**Background**

Robotics labs at universities and companies study machines that can both roll and step. They buy a ready platform from our catalogue, load their own equipment on it and write their own control software. We need a wheel-legged biped robot: a torso on two legs, each ending in a driven wheel, which keeps its own balance. We are a robotics maker with a machine shop and will build 1,000 a year.

**Goals**

- Carry 30 kg on its back, standing or rolling on a level floor.
- Reach 4 m/s on the level, and climb a 20° ramp with the full load.
- Step up 150 mm without load, and set a wheel down ahead, to the side or at a new heading.
- Run for four hours of light use on a charge, with a battery that is changed without tools.
- See the floor ahead, and carry its own computer.
- Have a stop button on the body. When power goes, the robot must sink, not drop.
- Let users replace the limb below the knee with a foot of their own.
- Let a damaged leg come off in one piece with hand tools.

**Constraints**

- Width over the wheels at most 550 mm; height with straight legs at most 1.15 m.
- Mass without load at most 40 kg, for two people to lift.
- Supply 46.8 V, 2,800 W.
- Users fix their loads with M4 or M5 nuts made for a 6 mm slot.
- No cable may show on the legs.
- Dry rooms, 5 to 35 °C.
- Assembly is by hand, so each joint must be built and tried on a bench before it goes into the robot.
- Left and right parts should share tooling where their shape allows.

**Design reasoning**

**What standing costs the knees**

I assume 35 kg for the robot. With 30 kg on top, each wheel carries 65 × 9.81 / 2 = 319 N. The height limit leaves room for a thigh and a shank of 350 mm each. Standing with the hip 637 mm above the floor, the shank leans 36° and the axle is 206 mm ahead of the knee. That gives 319 × 0.206 = 66 N m, or 59 N m after the lower leg's own weight. This holds all day, so it sets the knee's rated torque.

For a hard landing I take 3 g on one wheel: 65 × 9.81 × 3 = 1.9 kN.

**How many axes a leg needs**

Pitch, knee and wheel are enough to roll and crouch. Such a leg can't set its wheel to the side or turn it, so I add hip roll and thigh yaw. The three hip axes meet in one point, 166 mm from the mid-plane, which keeps the leg's geometry simple to compute.

The knee could be driven by a rod from a motor higher up. A crank that fits the knee has a radius of about 35 mm. Over 145° of folding its lever falls to 35 × cos 72.5° = 10.5 mm at the ends, and 160 N m then puts 15 kN in the rod. I put the drive on the knee's axis instead and accept its mass there.

**Ten drives from three sizes**

Each drive has an outer-rotor motor, a planetary reducer, a crossed roller output bearing and an absolute encoder on the rotor. All but the wheel's have a second encoder on the output. A strain-wave gear of 100:1 would need 13,300 rpm for 800°/s at the joint; 20:1 needs 2,670. It would also multiply the rotor's inertia 25 times more, which hurts when a wheel hits the floor.

| Axis | Needed | Motor × ratio | Rated / peak |
|---|---|---|---|
| Pitch | under 11 N m standing | 2.7 × 20 = 54 | 50 / 150 |
| Roll | 15 standing, about 57 on one leg | 54 | 50 / 150 |
| Yaw | 10.5 standing, up to 39 on one leg, plus side force at the tyre | 1.4 × 25 = 35 | 30 / 60 |
| Knee | 59 | 2.0 × 35.56 = 71 | 65 / 160 |
| Wheel | 10.9 on the ramp | 2.7 × 6 = 16.2 | 15.5 / 30 |

Pitch, roll and wheel share the 94 mm size; yaw and knee have their own. All use the same rotor bearings, encoder type and driver board.

At pitch, the output bearing alone carries the leg. The landing load acts 134 mm outside it, so it sees 1.91 kN × 0.134 = 256 N m of tilt. Roll and knee have a second, floating bearing.

Eight M4 screws clamp each link to its output. At 4.5 kN a screw and a friction of 0.2, the 45 mm circle holds 162 N m and the knee's 35 mm circle 126 N m. Three 5 mm dowels take the rest of the knee's peak. The wheel differs: a central disc clamps it, and the dowels drive it.

**A plate frame inside a moulded skin**

The torso is a box of 8 mm 6061 plates, laser cut and then drilled and tapped. A cast box would need fewer screws, but it would fix every bracket position in a tool. Each pitch drive sits in a turned adapter in its side plate. Spring pins through the side plates into the floor plate line up the two hips.

The covers are moulded PC-ABS, mostly 2.4 mm thick, and carry no payload. That rests on two slotted rails screwed to the side plates' upper edges.

**Legs: cast where hollow, milled where highly loaded**

Roll drum, thigh, shank and rim are die cast in A380. At 2,000 legs a year the dies are well used, and hollow limbs would waste most of a milled block. The castings need draft, and stock on the seats that are bored later. Yoke, thigh hub and knee barrel are milled from 7075, because they hold drives and threads in little room.

Drum, shank, barrel and rim serve both legs; the shank's outside is the same fore and aft, so it can be turned round. The thigh can't be shared. Its hollow for the folded shank must face forward and its knee drive outward, so it takes four different castings. It is split lengthwise so that drive and leads can be laid in. Six pins across the seam make the halves twist as one.

The barrel is also the knee drive's housing. A tongue below it takes the shank with four M5 screws, and a user's own foot fits there too.

**Wheels around their drives**

The tyre is a stock solid 200 × 50. Its middle lies 14 mm behind the drive's output face, so the landing load passes only 8 mm from the middle of the output bearing. At 2,860°/s the tyre runs at 5.0 m/s.

**Power, leads and stopping**

A pack of 46.8 V and 9 Ah holds 421 Wh, or 105 W over four hours. Computer, controller, fans and lights can take about 45 W of that. The pack slides in from the rear and has two finger latches.

Each leg has one supply pair and one bus cable, chained from drive to drive. Side by side they measure 7.2 mm and pass through lined tubes of 8.4 mm bore at pitch and yaw, where they twist. At roll and knee they wind up like a clock spring.

Brakes in the joints would add mass and length. Instead, each drive shorts its windings when the supply goes. I estimate that the knees then fold at about 60°/s.

**Order of assembly and service**

Drives are built and tried on the bench, and boards and computer are screwed to their plates. The frame is then closed round the pitch drives and gets all covers but the rear one. Drum, yoke, thigh, knee, shank and wheel follow outward. The rear cover and battery go on last, because the legs' plugs lie behind that cover.

To take a leg off, take out the battery, remove the rear and belly covers, unplug and unclamp its leads, and undo the side cover's four screws and six M4 screws inside the torso. The side cover closes round the hip's neck, so it comes away with the leg.

**Check against the brief**

- 30 kg load: not shown yet. Standing with the load centred between the rails takes 59 N m against 65 rated, a margin of 9% on an estimated mass; the robot must be weighed, and the knee drive must prove its rating at 35 °C. Beyond a shank lean of about 40° the knee exceeds its rating, so deep crouches must be short. With the 5 kg that the changes below may add, 59 N m becomes 64 and 40° becomes 37°; the robot must then stand taller, with its shanks at about 33°, to keep its margin. In the standing crouch, the hard landing asks 1,913 × 0.206 = 394 N m of one knee, against a peak of 160: the controller must let it fold, and whether its travel suffices has to be worked out, then tested.
- 4 m/s: met by the drives, at 5.0 m/s; balance at that speed is to be tested.
- 20° ramp: met by the wheel drives, 10.9 N m against 15.5. Their reaction raises the knee's 59 N m to 70, so the robot must stand taller there, with its shanks at 32° or less. With those 5 kg the wheels need 11.7 N m, and the shanks 29° or less.
- 150 mm step: to be tested. On one leg, roll needs about 57 N m, or up to 65 with those 5 kg, above its rating but well under its peak. Yaw then bears up to 57 × sin 43.5° = 39 N m, or 45, against 30 rated and 60 peak, so such stances must be short.
- Placing a wheel to the side or at a new heading: the joints reach it, with 180° of outward roll and 245° of yaw; balancing on the other wheel meanwhile is to be tested.
- Four hours: to be tested without load. A knee at 65 N m takes 47 W, so two at 59 take 77 W, and under full load the pack lasts 421 / (77 + 45) = 3.5 h; if the buyer counts that as light use, it must grow. Toolless battery change: met.
- View and computer: met; the camera looks 45° down through the chin.
- Stop button: met. Sinking without power: missed, and the knees' speed is to be tested. The wheels no longer balance the robot then, so it also tips over as it sinks unless someone holds it. Before release it needs feet that hold it upright once the knees have folded, and a reserve supply that keeps it balancing until then, after a press of the stop button too; a timer outside the users' software must end that supply. Both must be tried, and fit, with the thighs' added metal, into the 5 kg left under the mass limit. Two things have to be worked out first: where the feet touch the floor, so that the weight of robot and load falls between them and the wheels, and how much charge the reserve needs. From the standing crouch the knees fold from 80° to 145°, which takes about 65 / 60 = 1.1 s with the full load. Without it each knee bears 172 × 0.206 - 7 = 28 N m instead of 59, so it takes about twice as long, and longer still from straighter legs. The wheel drives, the pitch drives that hold the torso upright, controller and computer must run all that while.
- Own foot: met, four screws and a plug under the shank's cover. The foot must end the bus with 120 ohm, as the wheel's board does.
- Leg removal: met, together with its side cover.
- Width 475 mm of 550 and height 1,026 mm of 1,150: met.
- Mass: 35 kg by estimate, to be weighed.
- Supply: met, 46.8 × 60 = 2,808 W; the controller must share out the pack's 60 A.
- Slot nuts and hidden leads: met; the rails' slots are 6.2 mm wide, and the leads run inside the legs.
- Joints tried on the bench: met for light running; pins or screws hold every drive together until it is bolted in.
- Shared tooling: met; side covers, light strips and thigh castings are handed by their shape.
- Dry rooms: met, but the torso's vents are open, so it has no splash rating. Cooling at 35 °C is to be tested.

Three weak spots remain. At the knee's peak of 160 N m, I estimate about 300 MPa in a 3 mm spot of the thigh casting, which yields at 160. As drawn, the outer half's side thickens from 3.6 to about 5 mm at the cheek, and two ribs run into the cheek's wall, but nothing shows that they are enough; before release, the stress there must be brought well under 160, with more metal if need be, at some cost in mass. Where that metal goes has to be worked out on a stress model of the two pinned halves, clear of the knee drive that turns inside the cheek, and a first casting must then be cycled at that load. In the standing crouch, the load already takes 15.3 × sin 43.5° = 10.5 N m of the yaw drive, which leaves only (60 - 10.5) / 0.413 = 120 N sideways at the tyre; the controller must keep turns within that, or the drive must grow. The supplier must also confirm the pitch bearing for 276 N m of tilt, which the 256 N m become with 5 kg more, and the yaw bearing, which has no second one either, for 2.06 kN × 0.064 = 132 N m. The model doesn't have the changes needed before release yet: it still lacks the feet, the reserve supply with its timer, and any metal that the thighs need beyond what is drawn.

design.py (build123d, millimetres) builds the pieces and their assembly, and ends with product, the parts list, where each made piece names the folder of its shop programs. Part 1 of 5:

FILE: design.py
"""Wheel-legged biped robot: a torso and two legs, each with hip pitch, hip roll, thigh yaw, knee and wheel.

+x is forward and +y the robot's left. Torso pieces have their origin on the hip axis; leg pieces are those of the
right leg, hanging straight along -z from the hip or the knee, with +y toward the other leg.
"""
import math
import re
from collections import defaultdict, namedtuple
from functools import cache

from build123d import *


# ---------------------------------------------------------------- skeleton
THIGH, SHANK, HIP_Y, TYRE_R = 350, 350, 166, 100
THIGH_LEAN, SHANK_LEAN = 43.5, 36
HIP_Z = TYRE_R + THIGH * math.cos(math.radians(THIGH_LEAN)) + SHANK * math.cos(math.radians(SHANK_LEAN))
DRAFT = math.tan(math.radians(1.5))  # the upright sides of covers and castings lean so much
SEAM = 0.3  # between covers
PITCHES = {2.5: 0.45, 3: 0.5, 4: 0.7, 5: 0.8, 16: 1}
CLEARANCE = {2.5: 2.9, 3: 3.4, 4: 4.5, 5: 5.5}
HEAD_ROOM = {2.5: 5, 3: 6, 4: 7.5, 5: 9}
LEAD_IN = 0.4

# ---------------------------------------------------------------- drives: three sizes, one axial stack
# z = 0 is the output face and the motor lies below it. longer: what its stack has over 16 mm; all behind it lies so much further back.
Size = namedtuple("Size", "name od bearing pilot inner_pcd pin_pcd race outer_pcd front_m ring ring_bore gap rotor bore rear_pcd rear_m longer idler")
LARGE = Size("Large", 94, 90, 35, 45, 50, 63, 81, 4, 72, 65, 74, 81, 82.4, 88, 3, 0, (50, 62, 6))  # idler 6710
SMALL = Size("Small", 79, 75, 25, 35, 40, 50, 66.5, 4, 58, 53, 60, 66, 67.4, 73, 3, 0, None)
KNEE = Size("Knee", 80, 77, 25, 35, 40, 50, 70, 3, 65, 60, 63, 68.8, 70, 75, 2.5, 4, (45, 55, 6))  # idler 6709
BEARING_W, RIM_Z, PILOT_H, PILOT_PLAY, SEAT_PLAY = 12, -9, 3.5, 0.02, 0.04
CARRIER_Z, GEAR_Z, GEAR_LIP_Z, GEAR_LIP, RING_LUG = -19.5, -34, -35.5, 1.5, (8, 6)
DISC_Z, ROTOR_END, STACK_Z, WINDING, GLUE = (-36, -39), -59, (-42.5, -58.5), 2.5, 0.03
SHAFT_D, SHAFT_BORE, SUN_D, SUN_SHANK, SUN_PLAY = 15, 11, 13.5, (13, -41.5), 0.6
# Each rotor bearing, of clearance C3, is pressed on one ring only. The rear one locates the rotor; the front one's outer ring slides, and a wave spring loads the pair.
FRONT_BEARING, ROTOR_BEARING, ROTOR_BEARING_Z = (17, 26, 5), (15, 24, 5), (-47, -62.5)  # 6803 and 6802
WAVE_SPRING, SPRING_ROOM = (21.6, 25.6, 0.3, 1.33, 4), 1  # bore, outside, thickness, free height and waves
STATOR_BORE, PLATE_Z, HOUSING_END, PLATE_RECESS, REGISTER = 34, (-61.5, -66), -63, (50, -64), (63, 66, 1.5)
TUBE_D, TUBE_BORE, TUBE_Z, TUBE_EDGE, ENCODER_ROD = 10, 9, (4, -70.8), 0.15, 5
LINER_BORE, LINER_FLARE, LINER_PROUD = 8.4, 2, 1.5  # the radius of its flare, and how far its plain end stands out of the tube
CARRIER_NOSE, SET_COLLAR, SET_SCREW_Z, CLAMP_ANGLES = -5, (3.5, 4.5), 2.3, (90, 270)  # the collar's wall and top; the screws that draw the carrier up to its bearing
BOARD_T, DRIVER_D, DRIVER_HOLE, DRIVER_PCD, PAD_T = 1.6, 62, 11, 55.8, 0.2
# Each encoder is a two-track multipole disc over its own face of the board; a pole is 1.28 long, so that its field doesn't reach the other's sensor.
ENCODER_D, ENCODER_T, SENSOR_R, SENSOR_H, SENSOR_GAP = 29, 1.7, 11.24, 0.9, 0.4
BOARD_Z = PLATE_Z[1] - PAD_T, PLATE_Z[1] - PAD_T - BOARD_T
SHAFT_END, OUTPUT_DISC_Z = BOARD_Z[0] + SENSOR_H + SENSOR_GAP, BOARD_Z[1] - SENSOR_H - SENSOR_GAP
PHASE_R, PHASE_ANGLES, THERMISTOR_R, THERMISTOR_ANGLE = 22, (118, 180, 242), 21.6, 45
LEAD_R, LEAD_PITCH, LEAD_HOLE, LEAD_Z = (17.5, 22.3), 4.6, 2.4, -69.9  # the supply's leads: one leaves by the middle, one lies flat and leaves by the side
LID_D, LID_FLANGE, LID_Z = 69, -68.5, (-71.6, -73.1)
BEARING_GRIP, SUN_GRIP, RING_GRIP, PIN_GRIP = 0.012, 0.08, 0.09, 0.08  # interferences
BEARING_PLAY, IDLER_FLOAT = 0.024, 1  # of a ring that slides: across, and along its seat each way
JOURNAL_R, REAR_JOURNAL_R, IDLER_Z = (FRONT_BEARING[0] + BEARING_GRIP) / 2, (SHAFT_D - BEARING_PLAY) / 2, LID_Z[1] - 0.5
# A pilot centres each link on its drive, and the screws' friction carries about twice the rated torque; dowels take what goes beyond that.
# They are pressed in on the bench, and the link slips over them by hand; they are unevenly spaced, so that it goes on in one position only.
DOWEL, DOWEL_GRIP, PIN_ANGLES, PIN_PROUD = (5, 22), 0.012, (0, 135, 225), 4.8  # ISO 8734, m6
DOWEL_HOLE, DOWEL_POSITION = 5.1, 0.06  # in a link: the size, and the zone of its place
PIN, CASE_PIN_ANGLES, CASE_PIN_PROUD = (5, 22), (60, 180), 3.8  # spring pins take the housing's reaction
SHORT_PIN, SMALL_PIN, REAR_PIN_ANGLES = (5, 16), (3, 12), (60, 300)
FLUTE_D, FLUTE_DEEP, FLUTE_END = 10.4, 4.2, -47  # the cable's way along the housing
WHEEL_PCD, LEAD_PLUG, LEAD_ROW = 25, (16, 8, 30), (7.2, 2.6)  # a lead's three cores side by side

# ---------------------------------------------------------------- torso skin
COVER_WALL = 2.4
NOSE, TAIL, ROOF, BELLY, TORSO_HALF = 161.5, -96, 215.5, -72, 102
BROW_Z, BROW_X, CHIN_Z, CHIN_X = 145, 115, -37.5, 127  # where the two slopes leave the front, and where they end
BROW_ROUND, RIDGE_ROUND, SHOULDER_ROUND = 16, 4, 6  # blends: over the front cover's face, at its ridges and the torso's rear corners, and along the roof
SPLIT_Y = 54  # side covers meet top, belly and rear cover here
TAIL_HALF, TAIL_FACET_X = 77, -48
FLANK = [(159.5, 59), ("arc", 118, 76.5), (38, 100)]  # plan of the front cover's side
CHEEK = [(160, 60.5), ("arc", 118, 80), (40, 106)]  # plan of the side cover's front end
BILGE_R, BILGE_Z, BELLY_ROUND = 180, 23, 10  # the sides curve in below this height, and are rounded into the belly
JAW_START, JAW_BEND, JAW_TOP = (6, 46), (74, 48), 12  # x at the belly and at the top: where the jaw leaves the side, and where it bends most; the top's z
CHIN_HALF, CHIN_CROWN, CHIN_BLEND = 60, 2.2, (12, 4)  # how far the round between chin and jaw reaches, at the belly and at the top
JAW_FACET = [(66, 94.9, 0), (47, 100, 0), (60, 100.5, 20)]  # three points of the facet that leads the side cover into the jaw
JAW_SEAM, SHUT_OFF = [(-48, -83), (-16, -41), (40, -17), (86, 14)], math.tan(math.radians(4))  # (x, z): the seam runs round the collar's foot, and its ends lean
BELLY_GATE = 16, 0.7  # a pocket in the rear cover's rim takes the stub of the belly cover's gate
SEAM_TOP, SEAM_SHOULDER, SEAM_WAIST, SEAM_CHIN = (114, 78, 212), (44, 99, 119), (61, 95, 0), (160, 59, -37)
STRIP_FRONT = [(58.5, 141), (56, 112), (69.5, 9), (80, -9)]  # the light strip's edge on the front cover
STRIP_T, STRIP_FLANGE = 3.4, [(54, 108), (63, 108), (75, 16), (66, 16)]
COLLAR, COLLAR_RECESS = [(46, 104.5), (60, 78.5)], (42.5, 102)  # (radius, y) of the cone round the hip
GRILLE, GRILLE_PITCH, GRILLE_LEAN, VENT_W = [(-54, 201), (88, 203), (56, 174)], 7, 48, 2.2
LOUVRE_Z, LOUVRE_COUNT, LOUVRE_PITCH, LOUVRE_X = 120, 21, 5.6, (-78, -58)
FACE_SCREWS = [(y, z) for y in (-50, 50) for z in (124.5, -14.5)]
FLANK_SCREWS = [(67, 127, 18), (89, 8, 12)]  # x, z and the length of the spacer behind
SIDE_SCREWS = [(-66, 197), (89, 190), (1.5, 91), (-68, -42)]
CHIN_SCREWS, CHIN_PAD = (14, 33), 3.4  # up the chin, y; the pads behind them end so deep
WINDOW, WINDOW_DEEP, LIP_ROUND, WINDOW_FLARE = (83, 12.5, 3), 8.8, 1.5, (50, 27, 48)  # the camera's window: width, height, corner; its recess flares at the ends, above and below by these angles
RAIL_X, RAIL_Y, RAIL_LENGTH, RAIL_H, RAIL_RIB, RAIL_SCREWS = 10, 64, 162, 10, (4, 3.6), (-70, -24, 24, 70)

# ---------------------------------------------------------------- frame and what it carries
FRAME_T, FRAME_Y, FRAME_X, FRAME_Z = 8, 60, (-85, 96), (-62, 212)
DECKS = {"Top plate": 196.5, "Shelf": 104, "Floor plate": FRAME_Z[0]}  # their undersides
DECK_SCREWS = {"Top plate": (-46, 10, 64), "Shelf": (-76, -16, 40), "Floor plate": (-76, -56, 56)}
BULKHEAD_X, BULKHEAD_Z, BULKHEAD_SCREWS = FRAME_X[1] - FRAME_T, (-56, 176), (-24, 50, 156)
PITCH_Y, ADAPTER_D, ADAPTER_FLANGE, ADAPTER_PCD, LIP_T, LIP_BORE = 86, 100, (118, 8), 108, 4, 66
PITCH_CLOCK, ADAPTER_ANGLES = 30, (45, 95, 150)  # where the drive's lead leaves; the adapter's screws to each side of it, where a key reaches them from rear and belly
CLAMP_AT, CLAMP, CLAMP_REACH, HIP_PLUG = (-47.5, 52), (18, 8, 4), 8.5, (54, 20)  # the clamp of a leg's lead: its screw, its size, and from screw to lead; (y, z) of the plug under it
FLOOR_PINS = (-66, 46)
BATTERY, BATTERY_PLAY, BATTERY_NOSE, BATTERY_KEY = ((-91, 74), (-48, 48), (112, 196)), 0.4, 2.5, (20, 8, 5)  # the key's y, width and height
LATCH, LATCH_BARB, LATCH_TRAVEL, FINGER_POCKET = (56, 2.8, 22), 1.5, 3, (27, 20, 14)  # length, thickness, height; y, width, depth
OVERTRAVEL, BATTERY_PLUG, FOAM, FOAM_AT = 1.5, (7.5, 21, 9), (20, 16, 32), (36, 156)  # how far the pack goes in past its latch; the pads' free size, and their (y, z)
KEEPER_H, KEEPER_SCREWS = 36, (-12, 12)
RESISTOR, RESISTOR_X, RESISTOR_SCREWS = (26, 76, 15), 66, [(64, -31), (64, 31)]
GUIDE, GUIDE_X, GUIDE_SCREWS = (10, 2), (-80, 70), (-62, 52)
LID_SCREWS = [(x, y) for x in (-62, 70) for y in (-38, 38)]  # of top and belly cover
REAR_RIM, REAR_SCREWS = 4.2, [(y, z + FRAME_T / 2) for y in (-30, 30) for z in (DECKS["Top plate"], DECKS["Floor plate"])]
BUTTONS, SUPPLY_PORT, DATA_PORT = {"stop": (-28, 76), "power": (28, 76)}, (72, 16, 32), (76, 20, -14)  # (y, z); width, height, z
BOARD_CORNER = 2
POWER_BOARD, POWER_X, POWER_SCREWS, SPACER = (124, 100), 4, [(x, y) for x in (-56, 56) for y in (-44, 44)], 12
COMPUTER, COMPUTER_Z, COMPUTER_SCREWS = (42, 88, 118), 68, [(y, z) for y in (-50, 50) for z in (34, 100)]
COMPUTER_EAR = 3
CONTROLLER, CONTROLLER_Z, CONTROLLER_SCREWS = (14, 100, 44), -8, [(-44, -24), (44, 2)]
SOCKET_Z, SOCKET_SCREWS, BRACKET_SCREWS = 154, (-16, 16), [(-25, -44), (25, -44)]
IMU, IMU_X, DOCK, DOCK_X = (24, 24, 10), -68, (26, 50), 40
GROMMET_HOLE, GROMMET = 12, (7, 12.4, 16, 2)  # round the dock's lead: bore, sleeve, collar and its height
FAN, FAN_AT, FAN_PITCH = (40, 10), (-50, 76), 32
LIGHT_BOARD, LIGHT_AT, LIGHT_LEAN, LIGHT_SCREWS = (10, 104), (57, 62), 7.5, (-47, 47)
CAMERA, CAMERA_AT, BRACKET_HALF, FRONT_SPACER = (25, 90, 25), (-12, -WINDOW_DEEP - SEAM), 42, 55  # its middle up the chin, its face off the chin

# ---------------------------------------------------------------- hip
DRUM_R, DRUM_HALF, DRUM_END, NECK_R = 55, 37, 44.5, 32
DRUM_COVER_T, DRUM_SEAT, DRUM_WINDOW, DRUM_STEP, ROLL_X = 2, (52.5, 42.3), 29, 25.5, 34
DRUM_SCREW_X, DRUM_SCREW_ANGLES, END_RING_PCD, END_RING_BORE = 33, (9, 90, 171), 99.6, 80
DRUM_GROOVE = 47.5, 50.7, 35.5  # radii and floor of the groove that cores the front end
DRUM_KEYWAY, NECK_BORE = (11, 49.7), 20  # the way of the roll drive's lead
NECK_END, UNDER_HEAD = HIP_Y - PITCH_Y, 7
YOKE_GAP, YOKE_CORNER, YOKE_WALL, RING_TOP, RING_BOTTOM, RING_R, RING_BORE = 45.5, 8, 2, 116.5, 119.5, 47, 87
# depth below the hip, half width, crease (y, x), front, fullness
YOKE_ROWS = [(0, 42.5, 32.5, 62.5, 64.5, 0.85), (25, 43.8, 32.5, 62.5, 65, 0.83), (50, 45.8, 32.5, 61, 65, 0.78), (70, 46.8, 32.5, 55.5, 62.5, 0.7),
             (88, 47, 32.5, 44.5, 55, 0.6), (103, 47, 32.5, 36, 48.5, 0.56), (RING_TOP, 47, 32.5, 34, RING_R, 0.55)]
YOKE_LIP = [(32, -47), (47.5, -58)]  # (y, z) of the bevel that clears the neck
BASE_Z, BASE_D, BASE_HALF, ARM_X, ARM_HALF, ARM_R = (-57.5, -69), 82, 47, (45.5, 55), 25, 33.5
DRIVEN_SCREWS, DRIVEN_PINS, IDLER_SCREWS, ARM_SCREW_Z, LEAD_WAY = (-11, 0, 11), (-20.5, 20.5), (-19.7, -9.7, 9.7, 19.7), -63.5, 11
ARM_WAIST, SHELL_SCREW = (-38.5, -47), (38, -33)  # z where the arm narrows; y and z of the head of the screw that holds its shell
PEGS, PEG_D, BUSH, BUSH_SEAT, RING_STRETCH = [(-16, -44), (16, -44)], 4, (3.5, 7.5, 8), 7, 1
COLLAR_NOTCH = [(-2, -73.5), (13, -72), (28, -62), (29, -40), (-2, -40)]  # (x, z) on the side toward the torso
BASE_BORE, BASE_RECESS, ARM_WINDOW, ARM_SLOT = 44, (64, 8.5), (-24, -54, 17.5), (-63, 8)
ARM_SEAT = IDLER_FLOAT - ROLL_X - LID_Z[1], LARGE.idler[2] + IDLER_FLOAT - ROLL_X - IDLER_Z  # mouth and floor of the idler's seat
YAW_Z, SLOT_FLOOR = BASE_Z[1] + PLATE_Z[1], BASE_Z[1] + 2.5
YAW_LID, LID_SPIGOT, LID_SQUEEZE, LID_DAM_X, LID_COMB = (50, 1.2, 14), (1.5, 2.6), 0.2, -36, (2, 13, 4.2)  # diameter, thickness, tongue; wall, depth; the comb's size

# ---------------------------------------------------------------- thigh and knee
THIGH_WALL = 3.6
# depth below the hip, front, front crease (x, y), half width, back crease (x, y), back
THIGH_ROWS = [(120, 47, 37, 29, 47, -37, 29, -47), (150, 52, 43, 29.5, 46.8, -40, 29.5, -47.5), (183, 51.5, 43, 30, 46.2, -41.5, 29.5, -47),
              (240, 44, 36, 30, 45, -41.5, 29, -45.5), (295, 35, 29, 30, 43.5, -40.5, 28.5, -43), (320, 32, 27, 36, 44.9, -39.5, 36, -42),
              (340, 30, 25, 41, 45, -38.5, 41, -41)]
# The outer half takes the knee's whole torque: toward the cheek its side thickens, and two ribs run into the cheek's wall
ROOT_WALL, ROOT_RIB_Y = [(42, -255), (38.6, -300)], [(33, -213), (32, -262), (28.5, -288)]  # (y, z) of their inner faces
ROOT_RIBS = [[(22, -213), (2, -250), (-7, -276), (-13, -292), (-16, -312), (10, -312), (45, -213)], [(-46, -270), (-41, -270), (-33, -300), (-33, -326), (-46, -326)]]
KNEE_REST = [(-42, 26), (-24, 19), (-11, 19)], -295, 6  # (x, y), z and thickness of the rib behind the scoop, where a knee without power comes to rest
SCOOP_TOP, SCOOP_SLOPE, SCOOP_R, SCOOP_T = (51.6, -178), 20, 50, 2.2  # the slope of its rim, and its radius across
SCOOP_SIDE_AT, SCOOP_SIDE_R = 40, 17  # from this angle on, its sides rise with a smaller radius
SCOOP_RIM, SCOOP_RIM_LEAN = (138, 5.5), 0.054  # the rim's length and sag; it leans for the die
SCOOP_DIVE, SCOOP_BEND = 48, 226  # its floor leaves the top at this angle, and bends with this radius
SCOOP_EDGE = [(0.2, 0), (2.8, 10), (10.7, 20), (26.4, 30.2), (55, 37.2), (90, 40.4), (120, 41), (150, 41.2)]  # (down the scoop, y)
SCOOP_SCREWS, KNEE_FOLD = [(39, 21), (17, 28)], 145  # (the floor's angle there, y)
SCOOP_ARCH = (38, 12)  # its lower edge arches over the knee: half width and rise
THIGH_BOSSES, THIGH_BOSS_D, THIGH_SEAT_Y, SLEEVE = [(1, -210), (-21, -277)], 9.4, 35, (6, 8)
THIGH_TOP_SCREW_Z = -139
THIGH_HUB, THIGH_HUB_END, HUB_BOLTS = (50, 36, 15), -178, [(x, z) for x in (-30, 30) for z in (-144.5, -171.5)]
HUB_FLANGE, HUB_BORE, HUB_PINS = 48, 19, [(-30, -158), (30, -158)]
KNEE_R, KNEE_HALF, CHEEK_Y, BARREL_HALF, KNEE_GAP = 43.5, 49.5, (23.8, 46.3), 23.3, 0.9
KNEE_OUT, KNEE_WEB, KNEE_CABLE_ANGLE, CHEEK_WINDOW, KNEE_COLLAR_WAY = 40.5, (41.5, 45.3), 113, (31, 40.6, 18), 15
SCOOP_WALL, SCOOP_WALL_PINS = (17.5, 49), (26, 35)  # a wall behind the scoop closes the section: the floor's angles at its ends, and at its pins
SEAM_PINS, SEAM_PIN_IN, SEAM_BOSS_D = [(-1, -188), (-1, -250), (-1, -304), (1, -168)], 5.2, 7  # (back or front wall, z), and how far under the skin
CAP_R, CAP_FLAT_R, CAP_WALL, CAP_PCD, GATE_FLAT = 41.4, 30, 1.8, 71, 0.4

# ---------------------------------------------------------------- shank and wheel
# depth below the knee, front, crease (x, y), half width
SHANK_ROWS = [(55, 37.5, 36.2, 23.3, 36.7), (95, 37.8, 36.5, 23, 36.7), (150, 34, 32.8, 20.5, 32), (205, 28.3, 27.3, 16, 24),
              (250, 23, 22.2, 12.5, 17.3), (280, 21.6, 20.8, 11, 15.4), (312, 21.6, 20.8, 11, 15.4)]
SHANK_WALL, SHANK_FRAME, SHANK_COVER_Z = 3.4, 4, (-113.5, -291)
SHANK_FIXTURE, SHANK_FIXTURE_D = (-258, -284), 5.5  # holes behind the wheel that it is held by for milling, plugged afterwards
TONGUE_HALF, TONGUE_END, TONGUE_SCREWS, TONGUE_SEAT_Y = 22, -89, [(x, z) for x in (-15.5, 15.5) for z in (-64, -81)], 28.5
STUB_SCREW_X, STUB_SCREW_Z, BARREL_CABLE = 24, -50, (12, 8)
TONGUE_LEAD, TONGUE_PLAY = 1.5, (0.03, 0.3)  # play at its edges and at the flank that it is screwed to, and at the other flank
SHANK_COVER_SCREWS = [(24.5, -127, 22.5), (15.3, -223, 12)]  # x, z, y of the boss
HUB_R, HUB_Y, HUB_CAP_Y, HUB_FLAT_R, HUB_BLEND = 50, (-16, 11), 21.5, 37, 40
HUB_WEB, HUB_CLOCK, HUB_CAP_SCREWS = (4, 7.5), 18, [(x, z - SHANK) for x in (-24, 24) for z in (-38, 38)]
WHEEL_Y = HUB_WEB[0] + PLATE_Z[1]
TYRE_Z, TYRE_HALF, TYRE_SHOULDER, TREAD_COUNT, TYRE_STRETCH = -14, 23.6, 82, 20, 2.5  # z is outward from the drive's output face
DIMPLE, DIMPLE_AT = (2.8, 1.2), (6, 21)  # diameter and depth; its angles round the tyre and from the crown
RIM_R, RIM_SEAT_R, RIM_BORE_R, RIM_HALF, RIM_FLANGE, RIM_WEB = 69.5, 63, 59.5, 23, 2.6, (0.8, 4)
SPOKE_START, SPOKE_SPREAD, SPOKE_W, SPOKE_FACE = 0, 15, 8.5, (-5, 1)  # three pairs: the first one's angle, and from there to each spoke; width at the rim's face; z at hub and rim
SPOKE_BACK, RIM_PLATE = [(46, 0), (48.2, -8), (48.5, -17), (61, -27)], (52, 41)  # (radius, z) round the drive; radius and flats of the plate behind the hub disc
RIM_RIB, RIM_RIB_ANGLES = (2, 3, 20), (-9, 9, 171, 189)  # height, width and flank angle of the ribs that drive the tyre
DISC_R, DISC_FACE, TRIM_R, TRIM_T = 53.5, 6.5, (39.5, 43.5), 1.5


# ---------------------------------------------------------------- modelling helpers
X, Y, Z = Vector(1, 0, 0), Vector(0, 1, 0), Vector(0, 0, 1)


def polar(r, degrees):
    return r * math.cos(math.radians(degrees)), r * math.sin(math.radians(degrees))


def circle_of(diameter, count, start=0):
    """The centres of a bolt circle."""
    return [polar(diameter / 2, start + k * 360 / count) for k in range(count)]


def facing(at, way):
    """The place at a point whose z points that way."""
    return Plane(origin=at, z_dir=way).location


def across(axis, at):
    """The sketch plane across "x", "y" or "z" at that coordinate; its u and v are the two other axes in order."""
    return {"x": Plane.YZ.offset(at), "y": Plane.XZ.offset(-at), "z": Plane.XY.offset(at)}[axis]


def outline(points):
    """A face from its corners (u, v); (u, v, r) is rounded, and ("arc", u, v) bends that side through a point."""
    edges, corners = [], [k for k, p in enumerate(points) if p[0] != "arc"]
    for k, after in zip(corners, corners[1:] + corners[:1]):
        via = points[(k + 1) % len(points)]
        ends = points[k][:2], points[after][:2]
        edges.append(Edge.make_three_point_arc(ends[0], via[1:], ends[1]) if via[0] == "arc" else Edge.make_line(*ends))
    face = Face(Wire(edges))
    for u, v, r in (p for p in points if p[0] != "arc" and len(p) == 3):
        face = face.fillet_2d(r, [face.vertices().sort_by_distance((u, v, 0))[0]])
    return face


def inset(face, by):
    """The same outline, that much further in."""
    return Face(face.outer_wire().offset_2d(-by, kind=Kind.INTERSECTION)) if by else face


def prism(face, axis, start, end):
    """A face drawn out along an axis."""
    return Solid.extrude(across(axis, start) * face, {"x": X, "y": Y, "z": Z}[axis] * (end - start))


def tapered(first, last, axis, start, end):
    """A drafted prism: straight from one outline to another with as many sides."""
    return Solid.make_loft([(across(axis, at) * face).outer_wire() for face, at in ((first, start), (last, end))], ruled=True)


def box(x, y, z):
    """A block between two values on each axis."""
    return Solid.make_box(*(abs(b - a) for a, b in (x, y, z)), Plane((min(x), min(y), min(z))))


def turned(profile, at=(0, 0, 0), way=Z):
    """A profile of (radius, height) turned about an axis."""
    return Solid.revolve(Plane.XZ * outline(profile), 360, Axis.Z).moved(facing(at, way))


def rod(diameter, at, way, length, taper=0.0):
    """A round post from a point; with taper, its radius shrinks by so much a millimetre."""
    plane = Plane(origin=at, z_dir=way)
    return Solid.make_cone(diameter / 2, diameter / 2 - taper * length, length, plane) if taper else Solid.make_cylinder(diameter / 2, length, plane)


def smooth(rows, count):
    """Rows at even steps of their first value, on curves through the given ones that never overshoot."""
    steps = [b[0] - a[0] for a, b in zip(rows, rows[1:])]
    rates = [[(v - u) / h for u, v in zip(a, b)] for a, b, h in zip(rows, rows[1:], steps)]
    slopes = [rates[0], *([2 * p * q / (p + q) if p * q > 0 else 0 for p, q in zip(a, b)] for a, b in zip(rates, rates[1:])), rates[-1]]
    return [row_at(rows, rows[0][0] + i * sum(steps) / (count - 1), slopes) for i in range(count)]


def row_at(rows, at, slopes=None):
    """The row at one place: on the smooth curves if their slopes are given, else straight between two rows."""
    k = max(i for i in range(len(rows) - 1) if i == 0 or rows[i][0] <= at)
    h = rows[k + 1][0] - rows[k][0]
    t = (at - rows[k][0]) / h
    if not slopes:
        return [a + t * (b - a) for a, b in zip(rows[k], rows[k + 1])]
    return [(1 + 2 * t) * (1 - t) ** 2 * a + t * (1 - t) ** 2 * h * p + t * t * (3 - 2 * t) * b + t * t * (t - 1) * h * q
            for a, b, p, q in zip(rows[k], rows[k + 1], slopes[k], slopes[k + 1])]


def bow(a, b, crown):
    """The four control points of a round side from a to b (a has the greater u) that rises to v = crown."""
    half, rise = (a[0] - b[0]) / 2, crown - (a[1] + b[1]) / 2
    reach = 2 / 3 * (half * half - rise * rise) / half
    return [a, (a[0] - reach, a[1] + 4 / 3 * rise), (b[0] + reach, b[1] + 4 / 3 * rise), b]


def flank(u, crease, full=0.55):
    """The control points of a face that leaves the parting line at u with draft, and ends at a crease."""
    mid = (u - math.copysign(DRAFT * full * crease[1], u), full * crease[1])
    return [(u, 0), ((u + 2 * mid[0]) / 3, 2 * mid[1] / 3), ((crease[0] + 2 * mid[0]) / 3, (crease[1] + 2 * mid[1]) / 3), crease]


def creased(front, front_crease, crown, back_crease, back, full=0.55):
    """Half a limb's section, as three curves: front face, round side, back face."""
    return [flank(front, front_crease, full), bow(front_crease, back_crease, crown), flank(back, back_crease, full)[::-1]]


def wire_of(curves, place):
    """A closed wire through curves of control points; gaps between them are bridged straight."""
    edges = []
    for curve, after in zip(curves, curves[1:] + curves[:1]):
        edges.append(Edge.make_bezier(*(place(*p) for p in curve)))
        if math.dist(curve[-1], after[0]) > 1e-6:
            edges.append(Edge.make_line(place(*curve[-1]), place(*after[0])))
    return Wire(edges)


def flipped(curves):
    """The other half of a section."""
    return [[(u, -v) for u, v in curve[::-1]] for curve in curves[::-1]]


def joined(first, *others):
    """Bodies fused into one."""
    return Compound(first.fuse(*others).solids())


def less(body, *cutters):
    return Compound(body.cut(*cutters).solids())


def common(body, *others):
    """What bodies share."""
    for other in others:
        body = Compound([s for part in body.solids() for s in (part.intersect(other) or Compound([])).solids()])
    return body


def broken(profile):
    """A lathe profile whose corners (radius, z, c) are chamfered."""
    points = []
    for before, p, after in zip(profile[-1:] + profile, profile, profile[1:] + profile[:1]):
        points += [tuple(a + (b - a) * p[2] / math.dist(p[:2], q[:2]) for a, b in zip(p[:2], q[:2])) for q in (before, after)] if len(p) == 3 else [p]
    return points


def spun(profile):
    """The sketch that a round piece is revolved from."""
    return Plane.XZ * outline(profile)


def rectangle(u, v, r=0.0):
    return outline([(a, b, r) if r else (a, b) for a, b in ((u[0], v[0]), (u[1], v[0]), (u[1], v[1]), (u[0], v[1]))])


def drafted(face, axis, start, end, slope=DRAFT):
    """A prism that narrows from its first end, to leave a mould."""
    return tapered(face, inset(face, slope * abs(end - start)), axis, start, end)


def handed(body, side):
    """The body as drawn on the +y side, or its mirror image."""
    return body if side > 0 else body.mirror(Plane.XZ)


# A hole starts at a point and runs one way. bore: a counterbore (diameter, depth); sink: a countersink's diameter; point: the drill's, as a share of its diameter.
Hole = namedtuple("Hole", "at way d depth tap through bore sink ream point", defaults=(False, True, None, 0, False, 0.18))


def tapped(points, way, m, depth, through=False):
    return [Hole(Vector(p), Vector(way), m, depth, True, through) for p in points]


def drilled(points, way, d, depth, **more):
    return [Hole(Vector(p), Vector(way), d, depth, **more) for p in points]


def for_screw(points, way, m, depth, head=0, sunk=False):
    """Clearance holes, with the head let in so deep or countersunk."""
    return drilled(points, way, CLEARANCE[m], depth, bore=(HEAD_ROOM[m], head) if head else None, sink=2.24 * m if sunk else 0)


def cutters(holes, above=0.6):
    """What the drills, taps and counterbores take away."""
    bodies = []
    for h in holes:
        r, core = h.d / 2, (h.d - PITCHES[h.d] * h.tap) / 2 if h.tap else h.d / 2
        mouth = [(r, -above)]
        if h.bore:
            mouth = [(h.bore[0] / 2, -above), (h.bore[0] / 2, h.bore[1]), (r, h.bore[1])]
        elif h.sink:
            mouth = [(h.sink / 2 + above, -above), (r, h.sink / 2 - r)]
        end = [(r, h.depth + 0.6), (0, h.depth + 0.6)]
        if not h.through:
            full = h.depth + (2 * PITCHES[h.d] if h.tap else 0)
            end = [(r, h.depth), *([(core, h.depth), (core, full)] if h.tap else []), (0, full + 2 * h.point * core)]
        bodies.append(turned([(0, -above), *mouth, *end], h.at, h.way))
    return bodies


def mirrored_holes(holes, side):
    return [h._replace(at=Vector(h.at.X, side * h.at.Y, h.at.Z), way=Vector(h.way.X, side * h.way.Y, h.way.Z)) for h in holes]


# ---------------------------------------------------------------- skins: the outer bodies that covers and castings are cut from
def side_view(wall=0.0):
    """The torso seen from the side."""
    slope = (BROW_Z - ROOF) / (NOSE - BROW_X)
    return inset(outline([(TAIL, BELLY, 12), (CHIN_X, BELLY, 10), (NOSE + 8, CHIN_Z + 8), (NOSE + 8, BROW_Z + 8 * slope), (BROW_X, ROOF, 14), (TAIL, ROOF, 12)]), wall)


def front_plan(wall=0.0):
    """The front cover seen from above: a crowned face between two flanks."""
    other = [(*p[:-1], -p[-1]) for p in FLANK]
    return inset(outline([*other[::-1], ("arc", NOSE, 0), *FLANK, (0, FLANK[-1][1]), (0, other[-1][1])]), wall)


def seam_lines(y=None, grow=0.0):
    """Corners (x, z) of the opening that the front cover fills; at a given y, those of the bevel round it."""
    marks, bevels, lines = (SEAM_TOP, SEAM_SHOULDER, SEAM_WAIST, SEAM_CHIN), (1.1, 0.9, 0.5), []
    for a, b, bevel in zip(marks, marks[1:], bevels):
        out = Vector(b[2] - a[2], a[0] - b[0]).normalized()
        lines.append([Vector(p[0], p[2]) + out * (grow if y is None else bevel * (y - p[1]) + grow * math.hypot(1, bevel)) for p in (a, b)])
    lines = [[Vector(300, 240), Vector(0, 240)], *lines, [Vector(260, -200), Vector(260, 0)]]
    corners = []
    for (a, b), (c, d) in zip(lines, lines[1:] + lines[:1]):
        p = a + (b - a) * ((c - a).cross(d - c).Z / (b - a).cross(d - c).Z)
        corners.append((p.X, p.Y))
    return corners


def opening(grow=0.0, y=None):
    top, shoulder, waist, *rest = seam_lines(y, grow)
    r = 24 + grow + (0 if y is None else 0.45 * (y - SEAM_SHOULDER[1]))
    return outline([top, (*shoulder, r), (*waist, r), *rest])


@cache
def front_skin(wall=0.0):
    body = common(prism(front_plan(wall), "z", BELLY - 10, ROOF + 10), prism(side_view(wall), "y", -120, 120)).solid()
    body = body.fillet(BROW_ROUND - wall, body.edges().sort_by_distance((NOSE, 0, BROW_Z))[:1])
    ridges = [e for e in body.edges() if e.center().X > BROW_X + 5 and e.center().Z > 0 and abs(e.center().Y) > 50 and e.length > 40]
    return body if wall else body.fillet(RIDGE_ROUND, ridges)


def side_half(z, wall=0.0):
    """The torso's half width below the bilge's start."""
    return TORSO_HALF - BILGE_R + math.sqrt((BILGE_R - wall) ** 2 - (BILGE_Z - z) ** 2)


def collar_r(y):
    return row_at([p[::-1] for p in COLLAR], y)[1]


def bevel(wall=0.0):
    """What the bevel round the front cover takes from the left side."""
    return tapered(opening(wall, 52), opening(wall, 125), "y", 52, 125)


def beside_seam(x, y):
    """All on one side of the seam between side cover and jaw, as far as x, from that y outward."""
    face, way = outline([*JAW_SEAM, (x, JAW_SEAM[-1][1]), (x, JAW_SEAM[0][1])]), Vector(-SHUT_OFF, 1, SHUT_OFF)
    return Solid.extrude((across("y", SPLIT_Y) * face).moved(Pos(way * (y - SPLIT_Y))), way * 80)


@cache
def side_skin(wall=0.0):
    """The torso's left side, from the split outward; with a wall, the room inside it."""
    base, low = SPLIT_Y - bool(wall), BELLY + 0.9
    end_view = outline([(30, BELLY - 1.6), (side_half(low), low, BELLY_ROUND), ("arc", side_half(0), 0), (TORSO_HALF, BILGE_Z), (TORSO_HALF, 100),
                        ("arc", 97.4, 153), (79.3, ROOF - 0.5, SHOULDER_ROUND), (30, ROOF + 6)])
    facet = (TORSO_HALF - TAIL_HALF) / (TAIL_FACET_X - TAIL)
    plan = outline([(TAIL - 10, 30), (CHEEK[0][0], 30), *CHEEK, (TAIL_FACET_X + 4 / facet, CHEEK[-1][1]), (TAIL - 10, TAIL_HALF - 10 * facet)])
    rim = tapered(side_view(wall), side_view(wall + DRAFT * 52), "y", base, base + 52)
    body = common(prism(inset(end_view, wall), "x", TAIL - 20, NOSE + 20), prism(inset(plan, wall), "z", BELLY - 20, ROOF + 20), rim).solid()
    body = body if wall else body.fillet(RIDGE_ROUND, body.edges().sort_by_distance((TAIL, TAIL_HALF, 100))[:1])
    a, b, c = map(Vector, JAW_FACET)
    out = (b - a).cross(c - a).normalized()
    body = body.split(Plane(a - out * wall, z_dir=out), Keep.BOTTOM)
    (r0, y0), (r1, y1) = COLLAR
    foot = [(0, base), (r1 + 2.2, base), (r1 + 0.2, y1 + 0.1), (r1 - 1.14 * wall, y1 + 0.1)] if wall else [(0, y1), (r1, y1)]
    collar = turned([*foot, (r0 - 0.6 * wall, y0 - 2.2 * wall), (0, y0 - 2.2 * wall)], way=Y)
    return joined(less(body, bevel(wall), beside_seam(NOSE + 30, SPLIT_Y - 2)), collar)


@cache
def jaw_skin(wall=0.0):
    """Belly, jaws and chin as one rounded body; with a wall, the room inside it."""
    wires = []
    for k in range(7):
        z = BELLY + wall + k * (JAW_TOP - BELLY) / 6
        _, start, bend, blend = row_at(list(zip((BELLY, JAW_TOP), JAW_START, JAW_BEND, CHIN_BLEND)), z)
        half, nose, back = side_half(z, wall), CHIN_X + z - BELLY - math.sqrt(2) * wall, FRAME_X[0] + SEAM - wall
        knee, corner, crown = Vector(bend - 0.2 * wall, half), Vector(nose - CHIN_CROWN, CHIN_HALF - 0.7 * wall), Vector(nose + CHIN_CROWN, 0)
        before, after = (corner + (p - corner).normalized() * (blend - 0.5 * wall) for p in (knee, crown))
        side = [[(p.X, p.Y) for p in curve] for curve in ((Vector(start, half), knee, before), (before, corner, after))]
        curves = [*side, [(after.X, after.Y), (crown.X, 0), (after.X, -after.Y)], *flipped(side), [(back, -half), (back, half)]]
        wires.append(wire_of(curves, lambda u, v: (u, v, z)))
    body = Solid.make_loft(wires)
    return body.fillet(BELLY_ROUND - wall, [e for e in body.faces().sort_by(Axis.Z)[0].edges() if e.center().X > FRAME_X[0] + 1])


@cache
def yoke_skin(wall=0.0):
    """The front half of the hip yoke, parted at x = 0; its arm ends in a round that is turned about the roll axis."""
    rows, back = smooth(YOKE_ROWS, 14), bool(wall)
    sections = []
    for k, (depth, half, y, x, front, full) in enumerate(rows):
        before, after = rows[max(k - 1, 0)], rows[min(k + 1, len(rows) - 1)]
        thick = wall * math.hypot(1, (after[4] - before[4]) / (after[0] - before[0]))
        crease = (y - 0.7 * wall, x - 0.8 * thick)
        sections.append((depth, creased(half - wall, crease, front - thick, (-crease[0], crease[1]), wall - half, full)))
    body = Solid.make_loft([wire_of(c, lambda u, v: (v - back, u, -depth)) if not back else
                            wire_of([[(c[0][0][0], -1), c[0][0]], *c, [c[2][3], (c[2][3][0], -1)]], lambda u, v: (v, u, -depth)) for depth, c in sections])
    side, (a, b, c, d), _ = sections[0][1]
    mid = lambda p, q: ((p[0] + q[0]) / 2, (p[1] + q[1]) / 2)
    front = [a, mid(a, b), mid(mid(a, b), mid(b, c)), mid(mid(mid(a, b), mid(b, c)), mid(mid(b, c), mid(c, d)))]
    quarter = [[(0, -back), (side[0][0], -back)], *([[(side[0][0], -1), side[0]]] if back else []), side, front]
    return joined(body, Solid.revolve(Face(wire_of(quarter, lambda u, v: (v, u, 0))), 180, Axis.X))


@cache
def thigh_skin(wall=0.0):
    """The thigh's half on the +y side, without knee cheek and scoop."""
    wires = []
    for depth, front, fx, fy, half, bx, by, back in smooth(THIGH_ROWS, 14):
        c = creased(front - wall, (fx - 0.85 * wall, fy - 0.65 * wall), half - wall, (bx + 0.85 * wall, by - 0.65 * wall), back + wall)
        if wall:
            c = [[(c[0][0][0], -1), c[0][0]], *c, [c[2][3], (c[2][3][0], -1)]]
        wires.append(wire_of(c, lambda u, v: (u, v, -depth + bool(wall))))
    return Solid.make_loft(wires)


SCOOP_OUT = Vector(math.cos(math.radians(SCOOP_SLOPE)), 0, -math.sin(math.radians(SCOOP_SLOPE)))
SCOOP_DOWN = Vector(SCOOP_OUT.Z, 0, -SCOOP_OUT.X)
SCOOP_PLANE = Plane(Vector(SCOOP_TOP[0], 0, SCOOP_TOP[1]), x_dir=SCOOP_DOWN, z_dir=SCOOP_OUT)  # u down the scoop, v along y
SCOOP_CENTRE = SCOOP_PLANE.origin + X.rotate(Axis.Y, SCOOP_DIVE) * SCOOP_BEND

def scoop(deeper=0.0):
    """The hollow that takes the folded shank: a bent trough."""
    centre = Vector(SCOOP_BEND - SCOOP_R, 0) + Vector(polar(SCOOP_R - SCOOP_SIDE_R, SCOOP_SIDE_AT))
    start, via, end = (centre + Vector(polar(SCOOP_SIDE_R + deeper, a)) for a in (SCOOP_SIDE_AT, 70, 100))
    floor = Vector(SCOOP_BEND - SCOOP_R, 0) + Vector(polar(SCOOP_R + deeper, SCOOP_SIDE_AT / 2))
    side = [("arc", floor.X, floor.Y), (start.X, start.Y), ("arc", via.X, via.Y), (end.X, end.Y)]
    section = outline([*((*p[:-1], -p[-1]) for p in side[::-1]), (SCOOP_BEND + deeper, 0), *side])
    return Solid.revolve(section, 90, Axis.Y).moved(Pos(SCOOP_CENTRE) * Rot(0, 165, 0))


def before_rim(lean=0.0):
    """All in front of the scoop's rim, in the coordinates of the scoop's plane; with a lean, for the half on the +y side."""
    (long, sag), foot = SCOOP_RIM, 44
    face = Plane.XZ * outline([(-70, 0), (0, 0), ("arc", long / 2, -sag), (long, 0), (long + 50, 0), (long + 50, 70), (-70, 70)])
    way = Vector(0, 1, -lean)
    return Solid.extrude(face.moved(Pos(Y * foot - way * (foot + 70))), way * 140)


@cache
def shank_skin(wall=0.0):
    wires = []
    for depth, front, x, y, half in smooth(SHANK_ROWS, 16):
        c = creased(front - wall, (x - wall, y - 0.6 * wall), half - wall, (wall - x, y - 0.6 * wall), wall - front)
        wires.append(wire_of(c + flipped(c), lambda u, v: (u, v, -depth)))
    return Solid.make_loft(wires)


def keyhole(less_by=0.0):
    """The wheel end of the shank seen from the side: a round that flares out of the neck."""
    neck, r, blend = SHANK_ROWS[-1][2] - 0.3 - less_by, HUB_R - less_by, HUB_BLEND + less_by
    up = math.sqrt((r + blend) ** 2 - (neck + blend) ** 2)
    turn = math.degrees(math.atan2(up, neck + blend))
    touch, (bx, bz) = polar(r, turn), polar(blend, 180 + turn / 2)
    right = [(touch[0], touch[1] - SHANK), ("arc", neck + blend + bx, up + bz - SHANK), (neck, up - SHANK)]
    left = [(*p[:-2], -p[-2], p[-1]) for p in right[::-1]]
    return outline([*right, *left, ("arc", 0, -r - SHANK)])


def hub_round(r):
    """A circle round the axle, in as many arcs as the keyhole has sides."""
    mark = lambda degrees: (polar(r, degrees)[0], polar(r, degrees)[1] - SHANK)
    return outline([mark(47), ("arc", *mark(60)), mark(73), ("arc", *mark(90)), mark(107), ("arc", *mark(120)), mark(133), ("arc", *mark(270))])


# ---------------------------------------------------------------- drives
DRIVER_SCREWS, PHASE_LEADS = circle_of(DRIVER_PCD, 3, 60), [polar(PHASE_R, a) for a in PHASE_ANGLES]
SUPPLY_LEADS = [[(r, way * LEAD_PITCH / 2) for way in (-1, 1)] for r in LEAD_R]
THERMISTOR_LEADS = [polar(THERMISTOR_R + way, THERMISTOR_ANGLE) for way in (-1, 1)]


def level(points, z):
    return [(x, y, z) for x, y in points]


def front_circle(size):
    return circle_of(size.outer_pcd, 6, 30)


def rear_circle(size):
    return circle_of(size.rear_pcd, 6, 30)


def output_circle(size):
    return circle_of(size.inner_pcd, 8, 22.5)


def output_pins(size, start=0):
    return [polar(size.pin_pcd / 2, start + a) for a in PIN_ANGLES]


def case_pins(size):
    """They take the reaction of pitch and roll from the housing, through the output bearing, into adapter and drum."""
    return [polar(size.outer_pcd / 2, a) for a in CASE_PIN_ANGLES] if size is LARGE else []


def rear_pins(size):
    """They keep the drives that have no cover shut until these are screwed on."""
    return [polar(size.rear_pcd / 2, a) for a in REAR_PIN_ANGLES] if size is not KNEE else []


def carrier_screws(size):
    return [polar(size.pin_pcd / 2, a) for a in CLAMP_ANGLES]


def ring_lugs(size):
    return circle_of(size.ring, 3)


def pin_holes(points, way, pin, depth, through=False):
    """Reamed for a pin that goes in so deep."""
    return drilled(points, way, pin[0], depth if through else depth + 1, through=through, ream=True)


def slip_holes(points, way, depth, through=False):
    """They slip over a drive's dowels."""
    return drilled(points, way, DOWEL_HOLE, depth if through else depth + 1, through=through)


def idler_seat(size):
    """The output bearing locates the joint, so the idler's outer ring slides."""
    return size.idler[1] + BEARING_PLAY


def flute_centre(size):
    return size.od / 2 - FLUTE_DEEP + FLUTE_D / 2


def flute(size):
    return rod(FLUTE_D, (flute_centre(size), 0, FLUTE_END), -Z, 28)


def housing_profile(size):
    lip, end = size.ring / 2 - GEAR_LIP, HOUSING_END - size.longer
    return broken([(size.od / 2, RIM_Z, LEAD_IN), (size.od / 2, end, LEAD_IN), (size.bore / 2, end, LEAD_IN), (size.bore / 2, GEAR_LIP_Z),
                   (lip, GEAR_LIP_Z), (lip, GEAR_Z), (size.ring / 2, GEAR_Z), (size.ring / 2, -BEARING_W, LEAD_IN),
                   (size.bearing / 2 + PILOT_PLAY, -BEARING_W), (size.bearing / 2 + PILOT_PLAY, RIM_Z, LEAD_IN)])


def housing_holes(size):
    end = HOUSING_END - size.longer
    return (tapped(level(front_circle(size), -BEARING_W), -Z, size.front_m, 10.5) + tapped(level(rear_circle(size), end), Z, size.rear_m, 7.5)
            + pin_holes(level(case_pins(size), -BEARING_W), -Z, PIN, PIN[1] - CASE_PIN_PROUD - BEARING_W) + pin_holes(level(rear_pins(size), end), Z, SMALL_PIN, SMALL_PIN[1] - 3))


def make_housing(size):
    """Three pockets take the ring gear's lugs."""
    with BuildPart() as housing:
        revolve(spun(housing_profile(size)), Axis.Z)
        add([rod(RING_LUG[0] + 2 * PILOT_PLAY, p, -Z, RING_LUG[1] + 0.5) for p in level(ring_lugs(size), -BEARING_W)], mode=Mode.SUBTRACT)
        add([*cutters(housing_holes(size)), flute(size)], mode=Mode.SUBTRACT)
    return housing.part


def stator_carrier_profile(size):
    """The register on its back centres the cover, or the yoke's base."""
    hub, seat, nose = STATOR_BORE / 2 - GLUE, (ROTOR_BEARING[1] - BEARING_GRIP) / 2, ROTOR_BEARING_Z[0] + ROTOR_BEARING[2]
    (front, rear), (inner, outer, high), spigot, room = ROTOR_BEARING_Z, REGISTER, size.bore / 2 - PILOT_PLAY, ENCODER_D / 2 + 0.8
    (face, back), (recess, floor) = PLATE_Z, PLATE_RECESS
    plate = [(hub, STACK_Z[1]), (hub + 1.5, STACK_Z[1]), (hub + 1.5, face), (spigot, face, LEAD_IN), (spigot, HOUSING_END), (size.od / 2 - 0.1, HOUSING_END), (size.od / 2 - 0.1, back, LEAD_IN),
             (outer / 2 - PILOT_PLAY, back), (outer / 2 - PILOT_PLAY, back - high, LEAD_IN), (inner / 2, back - high), (inner / 2, back), (recess / 2, back), (recess / 2, floor),
             (room, floor), (room, rear), (seat, rear, LEAD_IN), (seat, rear + ROTOR_BEARING[2]), (seat - 1.2, rear + ROTOR_BEARING[2])]
    slide, spring = (FRONT_BEARING[1] + BEARING_PLAY) / 2, front - SPRING_ROOM
    return broken([(hub, nose, LEAD_IN), *((r, z - size.longer, *edge) for r, z, *edge in plate), (seat - 1.2, spring), (slide, spring), (slide, nose, LEAD_IN)])


def stator_carrier_holes(size):
    face, back, floor = (z - size.longer for z in (*PLATE_Z, PLATE_RECESS[1]))
    return (for_screw(level(rear_circle(size), back), Z, size.rear_m, face - back) + tapped(level(DRIVER_SCREWS, back), Z, 2.5, face - back, True)
            + pin_holes(level(rear_pins(size), back), Z, SMALL_PIN, face - back, True)
            + drilled(level([*PHASE_LEADS, polar(THERMISTOR_R, THERMISTOR_ANGLE)], floor), Z, 3.4, face - floor))


def make_stator_carrier(size):
    with BuildPart() as carrier:
        revolve(spun(stator_carrier_profile(size)), Axis.Z)
        add([*cutters(stator_carrier_holes(size)), flute(size)], mode=Mode.SUBTRACT)
    return carrier.part


def rotor_shaft_profile(size):
    rim, nose, end = size.gap / 2 - GLUE, ROTOR_BEARING_Z[0] + ROTOR_BEARING[2], SHAFT_END - size.longer
    front, rear, shoulder, waist = ROTOR_BEARING_Z[0], ROTOR_BEARING_Z[1] + ROTOR_BEARING[2] - size.longer, FRONT_BEARING[0] / 2 + 1.2, FRONT_BEARING[0] / 2 - 0.1
    return broken([(rim - 1.5, DISC_Z[0]), (rim - 1.5, DISC_Z[0] - 1), (rim, DISC_Z[0] - 1, LEAD_IN), (rim, DISC_Z[1]), (shoulder, DISC_Z[1]), (shoulder, nose), (JOURNAL_R, nose),
                   (JOURNAL_R, front), (waist, front - 1), (waist, rear), (REAR_JOURNAL_R, rear),
                   (REAR_JOURNAL_R, end, LEAD_IN), (SHAFT_BORE / 2, end), (SHAFT_BORE / 2, SUN_SHANK[1] - 0.5), (SUN_SHANK[0] / 2, SUN_SHANK[1] - 0.5), (SUN_SHANK[0] / 2, DISC_Z[0], LEAD_IN)])


def make_rotor_shaft(size):
    with BuildPart() as shaft:
        revolve(spun(rotor_shaft_profile(size)), Axis.Z)
    return shaft.part


def drive_cover_profile(size):
    seat, inside, end = (size.idler[0] + BEARING_GRIP) / 2, REGISTER[1] / 2, IDLER_Z - size.idler[2]
    return broken([(size.od / 2 - 0.1, PLATE_Z[1]), (size.od / 2 - 0.1, LID_FLANGE), (LID_D / 2, LID_FLANGE), (LID_D / 2, LID_Z[1], LEAD_IN), (seat + 1.5, LID_Z[1]),
                   (seat + 1.5, IDLER_Z), (seat, IDLER_Z), (seat, end, LEAD_IN), (seat - 3, end, 1), (seat - 3, LID_Z[0]), (inside, LID_Z[0]), (inside, PLATE_Z[1], LEAD_IN)])


def drive_cover_holes(size):
    return for_screw(level(rear_circle(size), PLATE_Z[1]), -Z, size.rear_m, PLATE_Z[1] - LID_FLANGE)


def make_drive_cover(size):
    """Closes the board's room, and carries the idler bearing of roll and knee."""
    with BuildPart() as cover:
        revolve(spun(drive_cover_profile(size)), Axis.Z)
        add([*cutters(drive_cover_holes(size), 0.1), box((20, size.od), (-FLUTE_D / 2, FLUTE_D / 2), (LID_Z[0] + 0.1, PLATE_Z[1] + 1))], mode=Mode.SUBTRACT)
    return cover.part


def make_cable_tube():
    """Turns with the output: it shields the cables from the rotor, and carries the output encoder's disc."""
    with BuildPart() as tube:
        with BuildSketch(Plane.XY.offset(TUBE_Z[1])):
            Circle(TUBE_D / 2)
            Circle(TUBE_BORE / 2, mode=Mode.SUBTRACT)
        extrude(amount=TUBE_Z[0] - TUBE_Z[1])
        chamfer(tube.edges().filter_by(GeomType.CIRCLE), TUBE_EDGE)
    return tube.part


def make_tube_liner():
    """Bought, and bonded into the tube: it keeps the cables off the steel, and they leave over its flare."""
    (top, end), bore, r = TUBE_Z, LINER_BORE / 2, TUBE_BORE / 2 - GLUE
    flare = lambda radius, angle: (bore + LINER_FLARE - polar(radius, angle)[0], end - polar(radius, angle)[1])
    back = LINER_FLARE - (r - bore)
    with BuildPart() as liner:
        revolve(spun([(bore, top + LINER_PROUD), (r, top + LINER_PROUD), (r, end), ("arc", *flare(back, 30)), flare(back, 60), flare(LINER_FLARE, 60), ("arc", *flare(LINER_FLARE, 30)), (bore, end)]), Axis.Z)
    return liner.part


def make_wave_spring():
    """Bought: drawn free, so higher than its room."""
    bore, outside, thick, high, waves = WAVE_SPRING
    wave = lambda d: Edge.make_spline([Vector(*polar(d / 2, a), (high - thick) * (1 - polar(1, waves * a)[0]) / 2) for a in range(0, 360, 15)], periodic=True)
    with BuildPart() as spring:
        extrude(Face.make_surface_from_curves(wave(bore), wave(outside)), amount=thick, dir=Z)
    return spring.part


def make_encoder_rod():
    """In the knee, which no cable runs through, it stands in for the tube."""
    with BuildPart() as bar:
        with BuildSketch(Plane.XY.offset(TUBE_Z[1] - KNEE.longer)):
            Circle(ENCODER_ROD / 2)
        extrude(amount=TUBE_Z[0] - TUBE_Z[1] + KNEE.longer)
    return bar.part


def make_driver_board():
    """Origin: the middle of its underside. Seen from its parts, y is the drive's -y."""
    with BuildPart() as board:
        with BuildSketch():
            Circle(DRIVER_D / 2)
            Circle(DRIVER_HOLE / 2, mode=Mode.SUBTRACT)
            with Locations(DRIVER_SCREWS):
                Circle(1.35, mode=Mode.SUBTRACT)
            with Locations(PHASE_LEADS):
                Circle(1, mode=Mode.SUBTRACT)
            with Locations(sum(SUPPLY_LEADS, [])):
                Circle(LEAD_HOLE / 2, mode=Mode.SUBTRACT)
            with Locations([(x, -y) for x, y in THERMISTOR_LEADS]):
                Circle(0.4, mode=Mode.SUBTRACT)
        extrude(amount=BOARD_T)
    return board.part


def make_thermal_pad():
    """Insulates the driver board's rim from the stator carrier, and lets its heat through."""
    with BuildPart() as pad:
        with BuildSketch():
            Circle(DRIVER_D / 2)
            Circle(PLATE_RECESS[0] / 2, mode=Mode.SUBTRACT)
            with Locations(DRIVER_SCREWS):
                Circle(CLEARANCE[2.5] / 2, mode=Mode.SUBTRACT)
        extrude(amount=PAD_T)
    return pad.part


def ring(inner, outer, z0, z1, edge=0):
    """A plain ring, with broken edges if asked."""
    with BuildPart() as part:
        revolve(spun(broken([(d / 2, z, edge)[:2 + bool(edge)] for d, z in ((inner, z0), (outer, z0), (outer, z1), (inner, z1))])), Axis.Z)
    return part.part


def make_stator(size):
    """Bought: a wound stack of 18 teeth with three stiff leads, and two from the thermistor in its winding."""
    r, teeth, top, foot = size.gap / 2 - 0.4, 18, STACK_Z[0], STACK_Z[1] - size.longer
    with BuildPart() as stator:
        with BuildSketch(Plane.XY.offset(foot)):
            Circle(r)
            Circle(STATOR_BORE / 2, mode=Mode.SUBTRACT)
            with PolarLocations(r, teeth):
                Rectangle(3, 2, mode=Mode.SUBTRACT)
        extrude(amount=top - foot)
        revolve(spun(broken([(19.5, top + WINDING, 1), (r - 2, top + WINDING, 1), (r - 2, foot - WINDING, 1), (19.5, foot - WINDING, 1)])), Axis.Z)
        add([rod(d, p, -Z, 10.5) for d, leads in ((1.8, PHASE_LEADS), (0.6, THERMISTOR_LEADS)) for p in level(leads, foot)])
    return stator.part


def make_magnet_ring(size):
    """Bought with the stator: the outer rotor's iron with its magnets."""
    r, top, end = size.gap / 2, DISC_Z[0], ROTOR_END - size.longer
    with BuildPart() as rotor:
        revolve(spun([(r - 1.3, top), (size.rotor / 2, top), (size.rotor / 2, end), (r, end), (r, top - 1), (r - 1.3, top - 1)]), Axis.Z)
    return rotor.part


def make_ball_ring(bearing, outer):
    """One ring of a ball bearing (bore, outside, width); the balls run in the outer ring's groove."""
    # The row of balls is drawn as one bead on the inner ring
    bore, outside, width = bearing
    race, middle, half = (bore + (outside - bore) * 0.32) / 2 + 0.2 * outer, width / 2, width / 4 + 0.05 * outer
    crest, skin, edge = race + 0.9 - 0.15 * outer, (outside if outer else bore) / 2, -0.3 if outer else 0.3
    with BuildPart() as part:
        revolve(spun([(race, 0), (race, middle - half), ("arc", crest, middle), (race, middle + half), (race, width),
                      (skin + edge, width), (skin, width - 0.3), (skin, 0.3), (skin + edge, 0)]), Axis.Z)
    return part.part


def carrier_screw_holes(size):
    return for_screw(level(carrier_screws(size), 0), -Z, 3, BEARING_W, 3.4)


def make_output_ring(size, outer):
    """Bought: one ring of the sealed crossed roller bearing, with its mounting holes."""
    with BuildPart() as part:
        add(ring(size.race + 0.4, size.bearing, -BEARING_W, 0, 0.3) if outer else ring(size.pilot, size.race, -BEARING_W, 0, 0.3))
        screws = for_screw(level(front_circle(size), 0), -Z, size.front_m, BEARING_W, size.front_m + 0.4) if outer else for_screw(level(output_circle(size), 0), -Z, 4, BEARING_W)
        screws += [] if outer else carrier_screw_holes(size)
        add(cutters(screws + pin_holes(level(case_pins(size) if outer else output_pins(size), 0), -Z, PIN if outer else DOWEL, BEARING_W, True)), mode=Mode.SUBTRACT)
    return part.part


def planet_carrier_holes(size, stages):
    pins = pin_holes(level(output_pins(size), -BEARING_W), -Z, DOWEL, -BEARING_W - CARRIER_Z, True)
    if stages == 1:
        return pins + tapped(level(circle_of(WHEEL_PCD, 6, 30), -3), -Z, 4, 9)
    flange, set_screw = -BEARING_W - CARRIER_Z, (-through_bore(size, stages) / 2 - SET_COLLAR[0], 0, SET_SCREW_Z)
    return (pins + tapped(level(output_circle(size), -BEARING_W), -Z, 4, flange, True) + tapped(level(carrier_screws(size), -BEARING_W), -Z, 3, flange, True)
            + tapped([set_screw], X, 3, SET_COLLAR[0], True))


def gear_tiers(size, stages):
    """For each stage from the output: its planets' number, top and bottom."""
    top, bottom = CARRIER_Z - 0.5, GEAR_Z + 0.2
    return [(3, top, bottom)] if stages == 1 else [(4, top, -29), (3, -30.6, bottom)] if size is KNEE else [(3, top, -28), (3, -29.6, bottom)]


def through_bore(size, stages):
    """What runs through suns and carrier."""
    return 0 if stages == 1 else ENCODER_ROD if size is KNEE else TUBE_D
